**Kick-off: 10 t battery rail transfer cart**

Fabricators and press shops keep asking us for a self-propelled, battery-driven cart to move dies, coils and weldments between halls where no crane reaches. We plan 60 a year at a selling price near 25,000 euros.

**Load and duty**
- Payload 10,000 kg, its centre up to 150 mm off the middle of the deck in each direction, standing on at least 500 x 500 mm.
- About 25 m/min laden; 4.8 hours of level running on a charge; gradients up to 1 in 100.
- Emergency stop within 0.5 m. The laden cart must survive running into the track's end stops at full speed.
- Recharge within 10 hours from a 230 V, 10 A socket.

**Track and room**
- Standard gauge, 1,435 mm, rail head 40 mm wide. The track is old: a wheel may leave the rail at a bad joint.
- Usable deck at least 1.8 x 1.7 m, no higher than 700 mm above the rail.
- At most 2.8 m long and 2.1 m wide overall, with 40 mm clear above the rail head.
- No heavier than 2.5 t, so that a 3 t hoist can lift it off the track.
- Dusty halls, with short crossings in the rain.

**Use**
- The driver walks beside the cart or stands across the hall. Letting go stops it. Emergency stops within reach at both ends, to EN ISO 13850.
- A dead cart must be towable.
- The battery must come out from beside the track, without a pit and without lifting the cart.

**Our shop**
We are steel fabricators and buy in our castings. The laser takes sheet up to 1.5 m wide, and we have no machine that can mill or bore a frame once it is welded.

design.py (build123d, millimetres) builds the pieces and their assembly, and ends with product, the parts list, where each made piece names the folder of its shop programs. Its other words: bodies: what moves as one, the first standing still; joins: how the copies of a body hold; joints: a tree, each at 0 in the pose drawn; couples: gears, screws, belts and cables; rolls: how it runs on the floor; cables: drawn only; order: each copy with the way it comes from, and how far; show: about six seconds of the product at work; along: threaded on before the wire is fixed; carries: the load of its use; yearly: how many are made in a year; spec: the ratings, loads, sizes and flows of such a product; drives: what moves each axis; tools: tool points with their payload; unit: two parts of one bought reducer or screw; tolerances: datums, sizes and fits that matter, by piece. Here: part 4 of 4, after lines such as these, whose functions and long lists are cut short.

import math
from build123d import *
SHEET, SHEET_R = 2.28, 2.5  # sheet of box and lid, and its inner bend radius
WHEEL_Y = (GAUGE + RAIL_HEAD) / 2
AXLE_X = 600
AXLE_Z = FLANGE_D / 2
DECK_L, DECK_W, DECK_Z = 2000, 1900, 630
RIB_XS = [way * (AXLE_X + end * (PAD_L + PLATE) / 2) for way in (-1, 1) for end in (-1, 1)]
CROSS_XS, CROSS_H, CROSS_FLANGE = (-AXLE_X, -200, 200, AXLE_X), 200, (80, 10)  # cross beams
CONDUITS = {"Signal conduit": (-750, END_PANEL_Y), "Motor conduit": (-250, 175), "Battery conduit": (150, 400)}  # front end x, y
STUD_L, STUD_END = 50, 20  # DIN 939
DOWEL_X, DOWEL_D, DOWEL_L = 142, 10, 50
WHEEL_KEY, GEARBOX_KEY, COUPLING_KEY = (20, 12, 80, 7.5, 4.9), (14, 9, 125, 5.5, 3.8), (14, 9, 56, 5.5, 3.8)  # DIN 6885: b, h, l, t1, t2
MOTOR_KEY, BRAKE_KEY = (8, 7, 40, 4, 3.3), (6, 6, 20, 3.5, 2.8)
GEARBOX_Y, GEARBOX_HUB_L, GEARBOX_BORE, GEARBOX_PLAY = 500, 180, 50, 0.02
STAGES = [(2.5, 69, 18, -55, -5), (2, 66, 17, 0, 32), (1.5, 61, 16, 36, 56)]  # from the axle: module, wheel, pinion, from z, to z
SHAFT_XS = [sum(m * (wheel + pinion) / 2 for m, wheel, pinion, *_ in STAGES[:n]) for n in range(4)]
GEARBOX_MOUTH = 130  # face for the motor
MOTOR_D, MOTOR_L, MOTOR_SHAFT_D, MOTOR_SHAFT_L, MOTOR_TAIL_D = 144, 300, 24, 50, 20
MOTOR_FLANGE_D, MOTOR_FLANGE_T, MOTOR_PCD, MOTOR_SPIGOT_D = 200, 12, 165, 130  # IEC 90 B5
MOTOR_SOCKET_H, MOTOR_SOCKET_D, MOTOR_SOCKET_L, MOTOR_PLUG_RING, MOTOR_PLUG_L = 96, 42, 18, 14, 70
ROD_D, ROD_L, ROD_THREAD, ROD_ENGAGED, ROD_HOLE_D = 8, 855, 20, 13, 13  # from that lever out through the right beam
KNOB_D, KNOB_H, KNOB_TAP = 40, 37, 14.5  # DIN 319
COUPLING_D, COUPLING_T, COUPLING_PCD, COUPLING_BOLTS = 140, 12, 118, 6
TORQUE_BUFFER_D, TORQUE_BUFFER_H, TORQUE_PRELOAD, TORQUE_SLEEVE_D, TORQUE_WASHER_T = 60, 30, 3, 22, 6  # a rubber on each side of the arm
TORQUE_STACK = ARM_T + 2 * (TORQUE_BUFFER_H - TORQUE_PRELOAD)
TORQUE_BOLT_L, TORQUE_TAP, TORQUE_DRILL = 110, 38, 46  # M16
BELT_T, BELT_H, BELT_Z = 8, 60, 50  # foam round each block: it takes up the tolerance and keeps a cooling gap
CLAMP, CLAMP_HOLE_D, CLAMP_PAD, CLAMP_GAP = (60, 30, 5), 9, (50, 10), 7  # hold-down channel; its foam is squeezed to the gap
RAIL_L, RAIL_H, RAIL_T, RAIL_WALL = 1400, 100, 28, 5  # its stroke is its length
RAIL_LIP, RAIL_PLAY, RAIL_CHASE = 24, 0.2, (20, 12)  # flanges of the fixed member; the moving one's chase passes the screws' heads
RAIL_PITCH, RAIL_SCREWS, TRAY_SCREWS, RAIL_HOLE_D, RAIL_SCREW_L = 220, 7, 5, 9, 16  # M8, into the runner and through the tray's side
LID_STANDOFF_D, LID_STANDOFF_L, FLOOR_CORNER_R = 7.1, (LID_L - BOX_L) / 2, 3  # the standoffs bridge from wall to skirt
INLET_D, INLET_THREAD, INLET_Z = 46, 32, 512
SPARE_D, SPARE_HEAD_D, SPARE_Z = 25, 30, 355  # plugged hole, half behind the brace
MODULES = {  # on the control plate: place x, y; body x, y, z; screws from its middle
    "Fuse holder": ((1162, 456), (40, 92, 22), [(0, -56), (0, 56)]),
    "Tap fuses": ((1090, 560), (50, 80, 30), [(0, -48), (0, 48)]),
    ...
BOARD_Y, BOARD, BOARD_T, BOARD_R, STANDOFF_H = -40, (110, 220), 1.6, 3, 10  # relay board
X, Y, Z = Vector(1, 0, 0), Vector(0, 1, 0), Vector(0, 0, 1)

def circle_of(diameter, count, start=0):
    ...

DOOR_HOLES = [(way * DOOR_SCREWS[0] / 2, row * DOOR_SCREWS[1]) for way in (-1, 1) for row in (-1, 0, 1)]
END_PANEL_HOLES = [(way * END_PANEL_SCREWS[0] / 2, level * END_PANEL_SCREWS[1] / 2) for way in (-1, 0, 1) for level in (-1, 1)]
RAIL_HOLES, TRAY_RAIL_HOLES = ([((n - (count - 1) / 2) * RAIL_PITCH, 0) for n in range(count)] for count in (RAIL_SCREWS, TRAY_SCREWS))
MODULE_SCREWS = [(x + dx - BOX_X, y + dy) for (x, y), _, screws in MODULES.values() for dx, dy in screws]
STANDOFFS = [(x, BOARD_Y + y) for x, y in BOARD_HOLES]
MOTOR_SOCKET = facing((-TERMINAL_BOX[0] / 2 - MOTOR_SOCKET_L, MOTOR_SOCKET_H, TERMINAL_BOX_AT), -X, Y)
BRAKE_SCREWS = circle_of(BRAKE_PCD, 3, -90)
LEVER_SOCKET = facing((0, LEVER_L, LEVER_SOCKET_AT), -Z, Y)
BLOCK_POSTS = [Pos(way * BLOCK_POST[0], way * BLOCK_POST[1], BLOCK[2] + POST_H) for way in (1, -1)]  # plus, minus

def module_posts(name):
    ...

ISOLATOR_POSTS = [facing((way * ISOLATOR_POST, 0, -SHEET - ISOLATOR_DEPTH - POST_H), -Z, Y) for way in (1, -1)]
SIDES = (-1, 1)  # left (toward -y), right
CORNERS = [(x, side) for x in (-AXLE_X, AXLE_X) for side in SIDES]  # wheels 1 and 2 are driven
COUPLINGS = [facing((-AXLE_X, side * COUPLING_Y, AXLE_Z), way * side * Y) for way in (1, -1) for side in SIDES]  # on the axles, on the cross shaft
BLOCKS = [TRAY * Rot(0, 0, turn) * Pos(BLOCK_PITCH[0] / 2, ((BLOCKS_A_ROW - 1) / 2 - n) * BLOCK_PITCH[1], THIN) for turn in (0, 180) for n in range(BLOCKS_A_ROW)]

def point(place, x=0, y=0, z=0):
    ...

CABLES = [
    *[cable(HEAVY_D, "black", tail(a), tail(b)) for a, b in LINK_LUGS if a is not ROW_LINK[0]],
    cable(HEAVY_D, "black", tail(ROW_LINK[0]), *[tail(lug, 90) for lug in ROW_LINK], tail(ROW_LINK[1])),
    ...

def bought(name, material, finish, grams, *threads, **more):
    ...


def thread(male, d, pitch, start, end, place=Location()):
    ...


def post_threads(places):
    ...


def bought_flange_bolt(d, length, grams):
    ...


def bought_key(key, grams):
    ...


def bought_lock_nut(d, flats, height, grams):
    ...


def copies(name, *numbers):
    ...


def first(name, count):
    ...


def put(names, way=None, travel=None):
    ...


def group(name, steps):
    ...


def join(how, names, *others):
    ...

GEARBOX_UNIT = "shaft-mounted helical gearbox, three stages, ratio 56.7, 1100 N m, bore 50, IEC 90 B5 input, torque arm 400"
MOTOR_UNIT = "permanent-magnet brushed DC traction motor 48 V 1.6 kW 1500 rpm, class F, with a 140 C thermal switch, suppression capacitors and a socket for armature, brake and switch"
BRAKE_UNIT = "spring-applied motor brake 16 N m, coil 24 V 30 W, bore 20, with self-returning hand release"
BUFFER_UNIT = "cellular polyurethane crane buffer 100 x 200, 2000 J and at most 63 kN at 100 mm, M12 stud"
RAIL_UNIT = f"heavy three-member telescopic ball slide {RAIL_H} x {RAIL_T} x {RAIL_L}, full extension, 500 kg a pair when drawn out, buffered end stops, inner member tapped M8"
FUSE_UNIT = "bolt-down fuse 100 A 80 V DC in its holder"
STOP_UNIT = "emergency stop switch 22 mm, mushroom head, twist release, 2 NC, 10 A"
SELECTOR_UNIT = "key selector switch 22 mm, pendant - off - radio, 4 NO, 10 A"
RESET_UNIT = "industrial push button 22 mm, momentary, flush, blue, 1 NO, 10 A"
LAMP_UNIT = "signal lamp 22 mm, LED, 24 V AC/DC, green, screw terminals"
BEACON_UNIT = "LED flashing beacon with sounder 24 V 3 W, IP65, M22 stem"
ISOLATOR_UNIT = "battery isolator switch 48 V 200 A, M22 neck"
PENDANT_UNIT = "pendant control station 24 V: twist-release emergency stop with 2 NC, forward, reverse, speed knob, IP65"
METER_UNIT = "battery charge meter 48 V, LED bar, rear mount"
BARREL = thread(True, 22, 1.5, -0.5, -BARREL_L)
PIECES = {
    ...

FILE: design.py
    "Grease nipple": bought("straight cone-head grease nipple M8x1", "zinc steel", "zinc steel", 4.4, thread(True, 8, 1, -5.5, 0)),
    "Grease elbow": bought("swivel elbow M8x1 for 6 mm grease hose", "zinc steel", "zinc steel", 20, thread(True, 8, 1, -5.5, 0)),
    "Grease union": bought("straight connector M8x1 for 6 mm grease hose", "zinc steel", "zinc steel", 14, thread(True, 8, 1, -5.5, 0)),
    "Wheel key": bought_key(WHEEL_KEY, 142), "Gearbox key": bought_key(GEARBOX_KEY, 120), "Coupling key": bought_key(COUPLING_KEY, 52),
    "Motor key": bought_key(MOTOR_KEY, 17), "Brake key": bought_key(BRAKE_KEY, 5),
    "Housing stud": bought(f"stud DIN 939 M16 x {STUD_L}, class 8.8, zinc plated", "steel, class 8.8", "zinc steel", 96, thread(True, 16, 2, 0, STUD_END), thread(True, 16, 2, -12, -STUD_L)),
    "Housing nut": bought("serrated hex flange nut M16, class 8, zinc plated, DIN 6923", "steel, class 8", "zinc steel", 52, thread(False, 16, 2, 0, 16)),
    "Tray bolt": bought_flange_bolt(12, 25, 46), "Cover bolt": bought_flange_bolt(8, 30, 21), "Box bolt": bought_flange_bolt(8, 30, 21),
    **{name: bought_flange_bolt(8, 16, 16) for name in ("Terminal bolt", "Clamp bolt")},
    **{name: bought_flange_bolt(6, 12, 7.5) for name in ("End panel bolt", "Door bolt", "Earth bolt")},
    # The set screws, motor screws, brake screws, torque bolt, release rod and the studs of the housings and the front buffers go in with thread lock.
    # The torque bolt is tightened to 80 N m only, as it bears on its sleeve.
    "Housing dowel": {"bought": f"ISO2338 {DOWEL_D}x{DOWEL_L}"}, "Cover set screw": {"bought": "ISO4026 M8x20"},
    "Coupling screw": {"bought": "ISO4762 M8x35"}, "Coupling nut": {"bought": "ISO7040 M8"},
    "Motor screw": {"bought": "ISO4762 M10x25"}, "Brake screw": {"bought": "ISO4762 M6x70"},
    "Torque bolt": {"bought": f"ISO4017 M16x{TORQUE_BOLT_L}"},
    **{f"{name} screw, nylon patch": {"bought": f"ISO7380 M8x{RAIL_SCREW_L}"} for name in ("Rail", "Tray")},
    "Fuse screw, nylon patch": {"bought": "ISO4762 M4x10"}, "Socket screw, nylon patch": {"bought": "ISO4762 M6x35"},
    "Module screw, nylon patch": {"bought": "ISO4762 M4x10"}, "Board screw": {"bought": "ISO4762 M3x6"},
    "Meter nut": {"bought": "ISO10511 M4"}, "Earth nut": {"bought": "ISO7040 M6"}, "Buffer nut": {"bought": "ISO7040 M12"},
    "Meter stud": bought("weld stud ISO 13918 PT M4 x 10, steel 4.8, copper plated", "mild steel S235", "copper", 1.1, thread(True, 4, 0.7, 1.5, 10)),
    "Earth stud": bought("large-flange earthing weld stud M6 x 12, steel 4.8, copper plated", "mild steel S235", "copper", 3.4, thread(True, 6, 1, 1.5, 12)),
    "Board standoff": bought("brass standoff M3 x 10, male-female", "brass C360", "brass", 2.2,
                             thread(True, 3, 0.5, 0, -6), thread(False, 3, 0.5, STANDOFF_H, STANDOFF_H - 7)),
    "Plate spacer": bought("steel spacer 8.4 x 20 x 12, zinc plated", "zinc steel", "zinc steel", 24),

    "Coupling half": bought("crowned gear coupling half, bore 45 H7, 1120 N m", "alloy steel 42CrMo4", "blackened steel", 3100),
    "Rigid coupling half": bought("rigid flanged half for a gear coupling, bore 45 H7, 1120 N m", "steel C45", "blackened steel", 2550),
    "Gearbox case": bought(GEARBOX_UNIT, "cast iron", "#2f6fb5 paint", 38000,
                           *[thread(False, 10, 1.5, GEARBOX_MOUTH, GEARBOX_MOUTH - 15, Pos(SHAFT_XS[3] + x, y, 0)) for x, y in circle_of(MOTOR_PCD, 4, 45)]),
    "Gearbox output": bought(GEARBOX_UNIT, "case-hardening steel 16MnCr5", "bright steel", 10300),
    "Gearbox third shaft": bought(GEARBOX_UNIT, "case-hardening steel 16MnCr5", "bright steel", 4300),
    "Gearbox second shaft": bought(GEARBOX_UNIT, "case-hardening steel 16MnCr5", "bright steel", 1600),
    "Gearbox input": bought(GEARBOX_UNIT, "case-hardening steel 16MnCr5", "bright steel", 700),
    "Motor frame": bought(MOTOR_UNIT, "mild steel S235", "#2f6fb5 paint", 23000, thread(True, MOTOR_SOCKET_D, 2, 0, -MOTOR_SOCKET_L, MOTOR_SOCKET),
                          *[thread(False, 6, 1, MOTOR_L, MOTOR_L - 15, Pos(x, y, 0)) for x, y in BRAKE_SCREWS]),
    "Motor armature": bought(MOTOR_UNIT, "steel and copper", "copper", 11000),
    "Motor fan": bought(MOTOR_UNIT, "PA6-GF30", "black plastic", 60),
    "Fan cowl": bought(MOTOR_UNIT, "steel DC01", "#2f6fb5 paint", 700),
    "Brake body": bought(BRAKE_UNIT, "mild steel S235", "zinc steel", 2574),
    "Brake plate": bought(BRAKE_UNIT, "mild steel S235", "nitrided grey steel", 626),
    "Brake disc": bought(BRAKE_UNIT, "steel hub, aluminium disc with linings", "black linings", 255),
    "Brake lever": bought(BRAKE_UNIT, "mild steel S235", "zinc steel", 170, thread(False, ROD_D, 1.25, 0, -ROD_ENGAGED - 3, LEVER_SOCKET)),
    "Release knob": bought("ball knob 40 mm, M8, black", "phenolic plastic", "polished black plastic", 45, thread(False, ROD_D, 1.25, 0, KNOB_TAP)),
    "Motor plug": bought("keyed circular plug, 2 poles 100 A and 4 poles 10 A, screw ring M42 x 2, IP67", "aluminium", "black anodised aluminium", 210,
                         thread(False, MOTOR_SOCKET_D, 2, 0, -MOTOR_PLUG_RING)),
    "Torque buffer": bought("torque arm rubber 60 x 22 x 30, 70 Shore A, 5 kN", "rubber NR", "black rubber", 85),
    "Torque sleeve": bought(f"steel spacer 16.5 x {TORQUE_SLEEVE_D} x {TORQUE_STACK}, zinc plated", "zinc steel", "zinc steel", 96),
    "Torque washer": bought(f"heavy washer 17 x {TORQUE_BUFFER_D} x {TORQUE_WASHER_T}, zinc plated", "zinc steel", "zinc steel", 122),
    "Buffer plate": bought(BUFFER_UNIT, "zinc steel", "zinc steel", 275, thread(True, 12, 1.75, 0, -32)),
    "Buffer rubber": bought(BUFFER_UNIT, "cellular polyurethane", "black rubber", 780),
    "Fixed rail": bought(RAIL_UNIT, "steel C45", "zinc steel", 7500),
    "Moving rail": bought(RAIL_UNIT, "steel C45", "zinc steel", 16000, *[thread(False, 8, 1.25, RAIL_T, RAIL_CHASE[1], Pos(x, y, 0)) for x, y in TRAY_RAIL_HOLES]),

    "Battery block": bought("gel lead-acid traction battery 6 V 160 Ah", "lead in a PP case", "#c9ccd0 plastic", 31000, *post_threads(BLOCK_POSTS)),
    "Cable lug": bought("tube cable lug 25 mm2, M8, with heat-shrink sleeve", "copper", "tin", 13),
    "Terminal cap": bought("push-on insulating cap for a 22 mm terminal", "rubber EPDM", "black rubber", 6),
    "Block belt": bought(f"self-adhesive closed-cell foam strip {BELT_H} x {BELT_T}", "foam", "black rubber", 45),
    "Clamp pad": bought("self-adhesive closed-cell foam strip {} x {}".format(*CLAMP_PAD), "foam", "black rubber", 55),
    "Battery fuse": bought("bolt-down fuse 150 A 80 V DC in its holder", "PA6-GF30 V0", "black plastic", 190, *post_threads(module_posts("Fuse holder"))),
    "Battery socket": bought("keyed two-pole battery socket 175 A 48 V, touch-proof", "PC", "#2456a6 plastic", 190),
    "Battery plug": bought("keyed two-pole battery plug 175 A 48 V, touch-proof", "PC", "#2456a6 plastic", 160),
    "Tap fuses": bought("covered three-way blade fuse block 58 V DC, with fuses 5 A, 5 A and 30 A", "PA6-GF30 V0", "black plastic", 95),
    "Mains breaker": bought("two-pole residual-current breaker with overcurrent trip, 230 V 10 A 30 mA, in its covered case", "PA6-GF30 V0", "light grey plastic", 300),
    "Earth bar": bought("five-way earth bar, 16 mm2", "brass C360", "brass", 130),
    "Earth lug": bought("ring terminal 6 mm2, M6", "copper", "tin", 2),
    "Hole plug": bought(f"hole plug {SPARE_D} mm, flat head {SPARE_HEAD_D}, panel 0.8 to 3.2", "PA6", "black plastic", 2),
    "Conduit bush": bought("push-in rubber end bush for 42.4 x 2 tube", "rubber EPDM", "black rubber", 6),
    "Cable gland": bought("cable gland M20 x 1.5, cable 7 to 13 mm, nylon, IP68", "PA6", "light grey plastic", 13, thread(True, 20, 1.5, 0, -9)),
    "Gland locknut": bought("gland locknut M20 x 1.5, nylon", "PA6", "light grey plastic", 2, thread(False, 20, 1.5, 0, 6)),
    "Power gland": bought("cable gland M25 x 1.5, cable 9 to 17 mm, nylon, IP68", "PA6", "light grey plastic", 20, thread(True, 25, 1.5, 0, -10)),
    "Power gland locknut": bought("gland locknut M25 x 1.5, nylon", "PA6", "light grey plastic", 3, thread(False, 25, 1.5, 0, 6)),
    "Fuse holder": bought(FUSE_UNIT, "PA6-GF30 V0", "black plastic", 170, *post_threads(module_posts("Fuse holder"))),
    "Main fuse": bought(FUSE_UNIT, "ceramic", "white plastic", 20),
    "Line contactor": bought("DC line contactor 48 V 125 A, coil 24 V 12 W, with an NC mirror contact", "PA6-GF30 V0", "black plastic", 640, *post_threads(module_posts("Line contactor"))),
    "Motor controller": bought("four-quadrant DC motor controller 48 V 150 A with precharge, contactor and brake drivers, current limit, I2t motor protection, stall cut-out, ramps, "
                               "neutral-start interlock and charger inhibit", "aluminium", "black anodised aluminium", 2400, *post_threads(module_posts("Motor controller"))),
    "Safety relay": bought("two-channel safety relay 24 V with cross-fault detection, monitored manual reset and feedback loop, guided contacts 6 A", "PA6-GF30 V0", "#e8c417 plastic", 260),
    "Converter": bought("DC-DC converter 48 V to 24 V 5 A, fused input", "aluminium", "aluminium", 320),
    "Radio receiver": bought("industrial radio remote receiver 24 V, two stop relays, forward, reverse and fast relays, socket for an outside aerial", "ABS", "#e8a317 plastic", 350),
    "Charger": bought("sealed three-stage battery charger 230 V AC to 48 V 20 A, fused, fanless, with inhibit contact", "aluminium", "aluminium", 4800),
    "Emergency stop button": bought(STOP_UNIT, "PA6", "black plastic", 14, BARREL),
    "Emergency stop head": bought(STOP_UNIT, "PA6", "red plastic", 14),
    "Emergency stop contacts": bought(STOP_UNIT, "PA6", "grey plastic", 28),
    "Key selector": bought(SELECTOR_UNIT, "PA6", "black plastic", 12, BARREL),
    "Selector key": bought(SELECTOR_UNIT, "zinc alloy", "chrome", 24),
    "Selector contacts": bought(SELECTOR_UNIT, "PA6", "grey plastic", 31),
    "Reset button": bought(RESET_UNIT, "PA6", "black plastic", 12, BARREL),
    "Reset cap": bought(RESET_UNIT, "PC", "#2456a6 plastic", 2.5),
    "Reset contacts": bought(RESET_UNIT, "PA6", "grey plastic", 19),
    "Power lamp": bought(LAMP_UNIT, "PA6", "black plastic", 14, thread(True, 22, 1.5, 0, -27)),
    "Power lamp lens": bought(LAMP_UNIT, "PC", "green plastic", 3.6),
    "Beacon base": bought(BEACON_UNIT, "PC-ABS", "black plastic", 90, thread(True, 22, 1.5, 0, -20)),
    "Beacon lens": bought(BEACON_UNIT, "PC", "red plastic", 45),
    "Isolator": bought(ISOLATOR_UNIT, "PA6-GF30 V0", "black plastic", 300, thread(True, 22, 1.5, -SHEET, 14), *post_threads(ISOLATOR_POSTS)),
    "Isolator handle": bought(ISOLATOR_UNIT, "PA6", "red plastic", 20),
    "Panel nut": bought_lock_nut(22, 27, 5, 10), "Socket nut": bought_lock_nut(16, 19, 2.8, 2.6),
    "Aerial nut": bought_lock_nut(12, 15, 2.8, 1.9), "Inlet nut": bought_lock_nut(INLET_THREAD, 36, 4, 11),
    "Pendant socket": bought("M12 panel socket, 12 poles, 30 V 1.5 A, IP67", "brass, nickel plated", "nickel", 18, thread(True, 16, 1.5, -15, 0), thread(False, 12, 1, -5, 4)),
    "Pendant plug": bought("M12 angled cable plug, 12 poles, 30 V 1.5 A, IP67", "PA6", "black plastic", 23, thread(True, 12, 1, 0, -8)),
    "Pendant": bought(PENDANT_UNIT, "ASA", "#e8a317 plastic", 420),
    "Pendant buttons": bought(PENDANT_UNIT, "silicone", "black rubber", 30),
    "Pendant stop": bought(PENDANT_UNIT, "PA6", "red plastic", 9),
    "Aerial": bought("stub aerial 433 MHz, M12 bulkhead mount", "brass and TPU", "black plastic", 35, thread(True, 12, 1.5, 0, -14)),
    "Charge meter": bought(METER_UNIT, "ABS", "black plastic", 45),
    "Meter display": bought(METER_UNIT, "PC", "light grey plastic", 3),
    "Charging inlet": bought("capped mains panel inlet 230 V 16 A, IP65, M32 neck", "PA6-GF30 V0", "#d2d4d2 plastic", 45, thread(True, INLET_THREAD, 1.5, 0, -16)),
    "Lid seal": bought("self-adhesive soft EPDM foam strip 10 x 6", "foam", "black rubber", 25),
    "Lid standoff": {"bought": f"STANDOFF M5x{LID_STANDOFF_L:g}"}, "Lid screw, nylon patch": {"bought": "ISO4762 M5x8"},
}

AXLES = first("Driven axle", 2) + first("Idle axle", 2)
COVERS = first("Through cover", 2) + first("Blind cover", 2)
HOUSING_NAMES = first("Outer housing", 4) + first("Inner housing", 4)
DECK = first("Deck plate", 2)
END_PLATES = ["Front end plate-1", "Rear end plate-1"]
BEAM_PLATES = [("Inner web-1", "Side plate-1"), ("Door inner web-1", "Door side plate-1")]
CAPPED = [*[f"Battery block-{n + end}" for n in range(1, 8) for end in (0, 1)], "Battery block-1", "Battery block-8", "Battery fuse-1", "Battery fuse-1"]
GEARBOX_PARTS = ["Gearbox case-1", "Gearbox output-1", "Gearbox third shaft-1", "Gearbox second shaft-1", "Gearbox input-1"]


def turning_with(n):
    """All that turns with wheel n."""
    return [AXLES[n - 1], f"Wheel-{n}", f"Wheel key-{n}", f"Spacer sleeve-{n}", *copies("Bearing inner ring", n, n + 4), *copies("Bearing circlip", n, n + 4)]


def ribs(n):
    count = len(RIB_XS) + 1
    return first("Beam rib", n * count)[-count:]


def beam_welds(n):
    """MAG fillet welds of the box beam, band and ledge on side n."""
    deck, (web, side) = f"Deck plate-{n}", BEAM_PLATES[n - 1]
    return [*join("weld", [web, side, f"Edge band-{n}", f"Side rim-{n}", *first("End rim", 2), *first("Cross web", 4), *END_PLATES], deck),
            *join("weld", ribs(n) + copies("Wheel rib", n, n + 2), deck, web),
            *join("weld", ribs(n) + copies("Bearing pad", n, n + 2) + [f"Beam flange-{n}"] + copies("Lifting lug", n, n + 2), side),
            *join("weld", copies("Bearing pad", n, n + 2) + first("Tray runner", 2) + first("Cross web", 4) + first("Cross flange", 4) + [f"Beam flange-{n}"], web),
            *[[f"Wheel rib-{k}", f"Bearing pad-{k}", "weld"] for k in (n, n + 2)],
            *join("weld", END_PLATES, web, side, f"Edge band-{n}"),
            *join("weld", copies("Lifting lug", n, n + 2), f"Edge band-{n}"),
            *join("weld", first("End rim", 2), f"Side rim-{n}"),
            *join("weld", f"Ledge arm-{n}", "Rear end plate-1", "Ledge beam-1"),
            *join("weld", ("Left brace-1", "Right brace-1")[n - 1], "Rear end plate-1", f"Ledge arm-{n}")]


JOINS = [
    *beam_welds(1), *beam_welds(2), [*DECK, "weld"],
    *join("weld", copies("Stringer", 1, 2), DECK[0]), *join("weld", copies("Stringer", 2, 3), DECK[1]),
    *join("weld", first("Stringer", 3), *first("Cross web", 4), *END_PLATES),
    *[[f"Cross flange-{n}", f"Cross web-{n}", "weld"] for n in range(1, 5)],
    *[[f"{name}-1", f"Cross web-{n}", "weld"] for name, (start, _) in CONDUITS.items() for n, x in enumerate(CROSS_XS, 1) if x > start],
    *join("weld", first("Tray runner", 2), "Beam flange-2"),
    ["Torque bracket-1", "Cross flange-2", "weld"], ["Pocket back-1", "Panel pocket-1", "weld"], *join("weld", ["Panel pocket-1", *first("Buffer pad", 2)], END_PLATES[0]),
    *join("weld", first("Box bearer", 3) + first("Buffer strut", 2), "Rear end plate-1", "Ledge beam-1"),
    ["Tow eye-1", "Front end plate-1", "weld"], ["Tow eye-2", "Ledge beam-1", "weld"],
    *join("weld", copies("Buffer gusset", 1, 2), END_PLATES[0], "Cross web-1"), *join("weld", copies("Buffer gusset", 3, 4), END_PLATES[1], "Cross web-4"),
    *join("weld", copies("Buffer gusset", 1, 3), "Stringer-1"), *join("weld", copies("Buffer gusset", 2, 4), "Stringer-3"),
    *join("weld", "Battery tray-1", "Tray back-1", "Tray front-1"), *join("weld", first("Tray handle", 2), "Tray front-1"),
    *[[f"Block belt-{n}", f"Battery block-{n}", "glue"] for n in range(1, len(BLOCKS) + 1)], ["Clamp pad-1", "Battery clamp-1", "glue"], ["Battery plug-1", "Battery socket-1", "press"],
    *join("weld", "Box wall-1", "Box floor-1", "Pendant holder-1", "Earth stud-1", *first("Meter stud", 2)), *join("weld", first("Pendant cheek", 2), "Box wall-1", "Pendant holder-1"),
    *join("weld", [*first("Lid handle", 2), "Earth stud-2"], "Box lid-1"), ["Hole plug-1", "Box wall-1", "snap"],
    *join("press", first("Lid standoff", 3), "Box wall-1"), ["Lid seal-1", "Box lid-1", "glue"], ["Pendant-1", "Pendant holder-1", "rests"],
    *[pair for n in range(1, 5) for pair in join("press", [f"Wheel-{n}", f"Spacer sleeve-{n}", *copies("Bearing inner ring", n, n + 4)], AXLES[n - 1])],
    *[pair for n, name in enumerate(HOUSING_NAMES, 1) for pair in join("press", [f"Wheel seal-{n}", *copies("Housing dowel", 2 * n - 1, 2 * n)], name)],
    *[pair for n in range(1, 5) for pair in join("snap", copies("Bearing circlip", n, n + 4), AXLES[n - 1])], ["Gearbox circlip-1", AXLES[1], "snap"],
    *[[f"Axle seal-{n}", f"Through cover-{n}", "press"] for n in (1, 2)],
    *[[f"Rigid coupling half-{n}", AXLES[n - 1], "press"] for n in (1, 2)], *join("press", first("Coupling half", 2), "Cross shaft-1"),
    *[[f"Terminal cap-{n}", owner, "press"] for n, owner in enumerate(CAPPED, 1)],
    *[[f"Conduit bush-{2 * n + end}", f"{name}-1", "press"] for n, name in enumerate(CONDUITS) for end in (1, 2)], ["Conduit bush-7", "Door inner web-1", "press"],
]


def beam_steps(n):
    out, (web, side) = SIDES[n - 1] * Y, BEAM_PLATES[n - 1]
    return [put(web, out, 400), put(copies("Wheel rib", n, n + 2), out, 400), put(copies("Bearing pad", n, n + 2), out, 400), put(ribs(n), out, 400),
            put(side, out, 150), put(f"Beam flange-{n}", -Z, 60)]


DRAWER_WAY = RAIL_L + 200
FRAME_STEPS = [
    put(DECK[0]), put(DECK[1], Y, 50), put(first("Stringer", 3), -Z, 50), put(first("Cross web", 4), -Z, 150), put(first("Cross flange", 4), -Z, 50),
    put([f"{name}-1" for name in CONDUITS], X, 1900), put("Torque bracket-1", -Z, 50),
    put(copies("Buffer gusset", 1, 2), -X, 400), put(copies("Buffer gusset", 3, 4), X, 400), *beam_steps(1), *beam_steps(2), put(first("Tray runner", 2), Y, DRAWER_WAY),
    group("front end", [put(END_PLATES[0]), put("Panel pocket-1", X, 30), put("Pocket back-1", X, 30), put(first("Buffer pad", 2), -X, 30)]),
    put("@front end", -X, 150), put(END_PLATES[1], X, 100), put("Edge band-1", -Y, 100), put("Edge band-2", Y, 100), put(first("Lifting lug", 4), -Z, 500),
    put(first("Side rim", 2), Z, 60), put(first("End rim", 2), Z, 100), put(first("Ledge arm", 2), X, 50), put(first("Box bearer", 3), X, 50),
    put(first("Buffer strut", 2), X, 50), put("Ledge beam-1", X, 100), put("Left brace-1", -Y, 250), put("Right brace-1", Y, 250),
    put("Tow eye-1", -X, 50), put("Tow eye-2", X, 50),
]


def wheel_unit_steps(n):
    """Wheel n is built up on the bench, with its bearings and housings; its sleeve goes on hot."""
    out, driven = CORNERS[n - 1][1] * Y, n <= 2
    steps = [put(AXLES[n - 1]), put(f"Wheel key-{n}", Z, 40), put(f"Wheel-{n}", out, 170), put(f"Spacer sleeve-{n}", out, 70)]
    for k, way, travel in ((n, out, 80), (n + 4, -out, 400 if driven else 80)):
        steps += [group(f"housing {k}", [put(HOUSING_NAMES[k - 1]), put(f"Wheel seal-{k}", way, 80), put(f"Grease elbow-{k}", -Z, 20)]), put(f"@housing {k}", way, travel),
                  put([f"Bearing outer ring-{k}", f"Bearing inner ring-{k}"], way, travel), put(f"Bearing circlip-{k}", way, travel)]
    if driven:
        steps += [group(f"cover {n}", [put(COVERS[n - 1]), put(f"Axle seal-{n}", -out, 20)]), put(f"@cover {n}", -out, 360)]
    else:
        steps += [put(COVERS[n - 1], -out, 40)]
    steps += [put(copies("Cover bolt", *range(4 * n - 3, 4 * n + 1)), -out, 40)]
    if n == 2:
        steps += [put("Gearbox key-1", Z, 200), put(GEARBOX_PARTS, -out, 300), put("Gearbox circlip-1", -out, 110), put("Torque buffer-1", Z, 150)]
    if driven:
        steps += [put(f"Coupling key-{n}", Z, 200), put(f"Rigid coupling half-{n}", -out, 90)]
    return group(f"wheel unit {n}", steps)


def fixing_steps(n):
    """With the frame upside down, wheel unit n is let down over its studs on to its shims, and aligned. The pad is then drilled and reamed through the housings for the dowels."""
    fixings = [2 * k - end for k in (n, n + 4) for end in (1, 0)]
    return [put(copies("Housing stud", *fixings), -Z, 260), put(copies("Housing shim", n, n + 4), -Z, 260), wheel_unit_steps(n), put(f"@wheel unit {n}", -Z, 320),
            put(copies("Housing nut", *fixings), -Z, 260), put(copies("Housing dowel", *fixings), -Z, 260),
            put(f"Round cover-{n}", CORNERS[n - 1][1] * Y, 130), put(f"Cover set screw-{n}", -Z, 120)]


def reach_in(names, *moves):
    """A step in several moves, from the place outward."""
    return {**put(names), "path": [list(move) for move in moves]}


def coupling_steps(n):
    """The screws and nuts of coupling n come in from the side."""
    steps = []
    for name, place, travel in (("Coupling screw", COUPLINGS[n + 1], 40), ("Coupling nut", COUPLINGS[n - 1], 14)):
        for k, (x, y) in enumerate(circle_of(COUPLING_PCD, COUPLING_BOLTS), 1 + (n - 1) * COUPLING_BOLTS):
            steps.append(reach_in(f"{name}-{k}", point(place, z=travel) - place.position, 1.5 * (point(place, x, y) - place.position), -340 * Z))
    return steps


def terminals(numbers, way, travel):
    return [put(copies("Cable lug", *numbers), way, travel), put(copies("Terminal bolt", *numbers), way, travel)]


def panel_steps(front, nut_name, way, *behind):
    """A device goes in from the front of its panel; its nut and contacts follow from behind."""
    return [put(front, way, 100), put(nut_name, -way, 60), *[put(name, -way, 40) for name in behind]]


def rail_steps(name, count, *out):
    """The screws of both rails come from the drawer's side of them."""
    return [reach_in(first(name, n * count)[-count:], -60 * way * X, *out) for n, way in enumerate(SIDES, 1)]


RUNNING_GEAR_STEPS = [
    *[step for n in range(1, 5) for step in fixing_steps(n)],
    *[put(f"Torque {name}", -Z, 160) for name in ("sleeve-1", "buffer-2", "washer-1", "bolt-1")],
    group("cross shaft", [put("Cross shaft-1"), put(copies("Coupling key", 3, 4), Z, 30), put("Coupling half-1", -Y, 90), put("Coupling half-2", Y, 90)]),
    put("@cross shaft", -Z, 260), *coupling_steps(1), *coupling_steps(2),
    group("motor", [put(["Motor frame-1", "Motor armature-1"]), put(["Motor key-1", "Brake key-1"], Z, 140), put(["Brake body-1", "Brake disc-1", "Brake plate-1", "Brake lever-1"], -Y, 100),
                    put(first("Brake screw", 3), -Y, 110), put("Motor fan-1", -Y, 40), put("Fan cowl-1", -Y, 120)]),
    reach_in("@motor", -70 * Y, -360 * Z), *[reach_in(f"Motor screw-{n}", -40 * Y, x * X, -300 * Z) for n, (x, _) in enumerate(circle_of(MOTOR_PCD, 4, 45), 1)],
    reach_in("Motor plug-1", -45 * X, -300 * Z), put("Release rod-1", Y, 950), put("Release knob-1", Y, 80),
    *[step for ends, way in (((1, 2, 5, 6), -X), ((3, 4, 7, 8), X))
      for step in (reach_in(copies("Grease union", *ends), -20 * way, -260 * Z), put(copies("Grease nipple", *ends), way, 40))],
]
# The rails are screwed on while drawn out; the tray, with the shims hung on its screws, is screwed between their inner members and loaded there, beside the cart, and then pushed home.
BATTERY_STEPS = [
    put(first("Fixed rail", 2), Y, DRAWER_WAY), *rail_steps("Rail screw, nylon patch", RAIL_SCREWS, DRAWER_WAY * Y),
    group("battery", [put("Battery tray-1"), put("Tray back-1", -Y, 30), put("Tray front-1", Y, 30), put(first("Tray handle", 2), Y, 30),
                      *[step for n, screws in enumerate(rail_steps("Tray screw, nylon patch", TRAY_SCREWS, 250 * Z), 1)
                        for step in (screws, put(f"Rail shim-{n}", SIDES[n - 1] * X, 30), put(f"Moving rail-{n}", SIDES[n - 1] * X, 30))],
                      *[step for n in range(1, len(BLOCKS) + 1)
                        for step in (group(f"block {n}", [put(f"Battery block-{n}"), put(f"Block belt-{n}", -Z, 120)]), put(f"@block {n}", Z, 300))],
                      group("hold-down", [put("Battery clamp-1"), put("Clamp pad-1", -Z, 20)]), put("@hold-down", Z, 50), put(first("Clamp bolt", 2), Z, 60),
                      put("Battery fuse-1", Y, 80), put(first("Fuse screw, nylon patch", 2), Y, 80), put("Battery socket-1", Y, 80), put(first("Socket screw, nylon patch", 2), Y, 80),
                      *terminals(range(1, 17), Z, 60), put(first("Terminal cap", 16), Z, 60), *terminals((17, 18), Y, 60), put(copies("Terminal cap", 17, 18), Y, 60)]),
    put("@battery", Y, DRAWER_WAY), put(first("Tray bolt", 2), Y, 360), reach_in("Battery plug-1", -30 * Z, 330 * Y), put("Battery door-1", Y, 100), put(first("Door bolt", len(DOOR_HOLES)), Y, 100),
]
BOX_STEPS = [
    put("Earth lug-3", -X, 30), put("Earth bolt-1", -X, 30),
    group("box", [put("Box wall-1"), put(first("Lid standoff", 3), -X, 30), put(["Earth stud-1", *first("Meter stud", 2)], Y, 30), put("Box floor-1", -X, 300),
                  put("Pendant holder-1", X, 30), put("Pendant cheek-1", -Y, 30), put("Pendant cheek-2", Y, 30), put("Hole plug-1", -Y, 30),
                  *panel_steps(first("Cable gland", 4), first("Gland locknut", 4), X), *panel_steps(first("Power gland", 4), first("Power gland locknut", 4), X)]),
    put("@box", X, 400), put(first("Plate spacer", 6), Z, 400),
    group("control plate", [put("Control plate-1"), *[put([f"{name}-1"] + ["Main fuse-1"] * (name == "Fuse holder"), Z, 100) for name in MODULES],
                            put(first("Module screw, nylon patch", len(MODULE_SCREWS)), Z, 110), put(first("Board standoff", len(STANDOFFS)), Z, 110), put("Relay board-1", Z, 110),
                            put(first("Board screw", len(STANDOFFS)), Z, 110), *terminals(range(19, 27), Z, 110)]),
    reach_in("@control plate", 5 * Z, 14 * X, 400 * Z), put(first("Box bolt", 6), Z, 400),
    group("isolator", [put("Isolator-1"), *terminals((27, 28), -X, 30)]),
    reach_in("@isolator", -30 * X, 250 * Z), put("Panel nut-7", X, 120), put("Isolator handle-1", X, 120),

    *panel_steps(["Emergency stop button-1", "Emergency stop head-1"], "Panel nut-1", X, "Emergency stop contacts-1"),
    *panel_steps(["Beacon base-1", "Beacon lens-1"], "Panel nut-3", X),
    *panel_steps(["Key selector-1", "Selector key-1"], "Panel nut-5", X, "Selector contacts-1"),
    *panel_steps(["Power lamp-1", "Power lamp lens-1"], "Panel nut-6", X),
    *panel_steps(["Reset button-1", "Reset cap-1"], "Panel nut-8", Y, "Reset contacts-1"),
    *panel_steps("Pendant socket-1", "Socket nut-1", X), *panel_steps("Aerial-1", "Aerial nut-1", X), *panel_steps("Charging inlet-1", "Inlet nut-1", -Y),
    put(["Charge meter-1", "Meter display-1"], Y, 40), put(first("Meter nut", 2), Y, 40), put("Earth lug-1", Y, 30), put("Earth nut-1", Y, 30),
    put("Pendant plug-1", X, 80), put(["Pendant-1", "Pendant buttons-1", "Pendant stop-1"], Z, 380),
    reach_in(copies("Cable gland", 5, 6), 20 * X, -450 * Z), put(copies("Gland locknut", 5, 6), -X, 150),
    group("end panel", [put("End panel-1"), *panel_steps(["Emergency stop button-2", "Emergency stop head-2"], "Panel nut-2", -X, "Emergency stop contacts-2"),
                        *panel_steps(["Beacon base-2", "Beacon lens-2"], "Panel nut-4", -X)]),
    put("Panel gasket-1", -X, 80), put("@end panel", -X, 100), put(first("End panel bolt", len(END_PANEL_HOLES)), -X, 80),
    *[put([f"Buffer plate-{n}", f"Buffer rubber-{n}"], way, 100) for n, way in enumerate((-X, -X, X, X), 1)],
    reach_in(first("Buffer nut", 2), -50 * X, -80 * Z),
    group("lid", [put("Box lid-1"), put("Lid handle-1", -Y, 30), put("Lid handle-2", Y, 30), put("Lid seal-1", -Z, 50),
                  put("Earth stud-2", -Z, 50), put("Earth lug-2", -Z, 50), put("Earth nut-2", -Z, 50)]), put("@lid", Z, 120),
    put(first("Lid screw, nylon patch", 3), X, 30),
]


def hinge(name, x, y):
    return {"name": name, "type": "hinge", "on": "frame", "moves": name, "at": [x, y, AXLE_Z], "axis": [0, 1, 0]}


GEAR_TRAIN = ["driven axle", "third shaft", "second shaft", "motor rotor"]
product = {
    "name": "10 t battery rail transfer cart",
    "yearly": 60,
    "pieces": PIECES,
    # The cross shaft may tilt 1.5 degrees in its two gear meshes, 566 apart, which locate it; it is one body with both driven wheels
    "bodies": {
        "frame": DECK,
        "driven axle": [*turning_with(1), *turning_with(2), "Cross shaft-1", *first("Rigid coupling half", 2), *first("Coupling half", 2), *first("Coupling key", 4),
                        *first("Coupling screw", 12), *first("Coupling nut", 12), "Gearbox output-1", "Gearbox key-1", "Gearbox circlip-1"],
        "left idle wheel": turning_with(3),
        "right idle wheel": turning_with(4),
        "third shaft": ["Gearbox third shaft-1"],
        "second shaft": ["Gearbox second shaft-1"],
        "motor rotor": ["Motor armature-1", "Gearbox input-1", "Motor key-1", "Brake key-1", "Brake disc-1", "Motor fan-1"],
    },
    "joins": JOINS,
    "joints": [
        hinge("driven axle", -AXLE_X, 0), hinge("left idle wheel", AXLE_X, -WHEEL_Y), hinge("right idle wheel", AXLE_X, WHEEL_Y),
        *[hinge(name, x - AXLE_X, GEARBOX_Y) for name, x in zip(GEAR_TRAIN[1:], SHAFT_XS[1:])],
    ],
    "couples": [{"follows": GEAR_TRAIN[n + 1], "drive": GEAR_TRAIN[n], "ratio": -wheel / pinion, "between": [GEARBOX_PARTS[n + 2], GEARBOX_PARTS[n + 1]], "unit": True}
                for n, (_, wheel, pinion, *_) in enumerate(STAGES)],
    "drives": [{"joint": "driven axle", "by": ["Motor frame-1", "Motor armature-1"], "rated": 520, "peak": 1040, "speed": 158, "brake": True}],
    "rolls": {"along": [1, 0, 0], "wheels": [["driven axle", "Wheel-1", "Wheel-2"], ["left idle wheel", "Wheel-3"], ["right idle wheel", "Wheel-4"]], "driven_by": "driven axle"},
    "tools": [{"on": DECK[0], "at": [0, 0, DECK_Z], "payload_kg": 10000}],
    "carries": [{"on": DECK, "newtons": 98100}],  # spread over 500 x 500 at the least
    "cables": CABLES,
    "tolerances": {"together": [["Outer housing", "Bearing pad"], ["Inner housing", "Bearing pad"]]},
    # The harness is pulled and its lugs crimped as the terminals go on, and the bearings are greased as they go in
    "order": [group("frame", FRAME_STEPS), put("@frame"), put(copies("Conduit bush", 1, 3, 5), -X, 30), put(copies("Conduit bush", 2, 4, 6), X, 30),
              reach_in("Conduit bush-7", 30 * Y, -200 * Z, 320 * Y), *RUNNING_GEAR_STEPS, *BATTERY_STEPS, *BOX_STEPS],
    "show": [{"move": {"driven axle": -360}, "seconds": 2.5}, {"light": True, "seconds": 0.5}, {"move": {"driven axle": 0}, "seconds": 2.5}],
    "spec": {"grams": 2200000, "volts": 48, "watts": 1600, "run_hours": 4.8, "rpm": 1500},
}
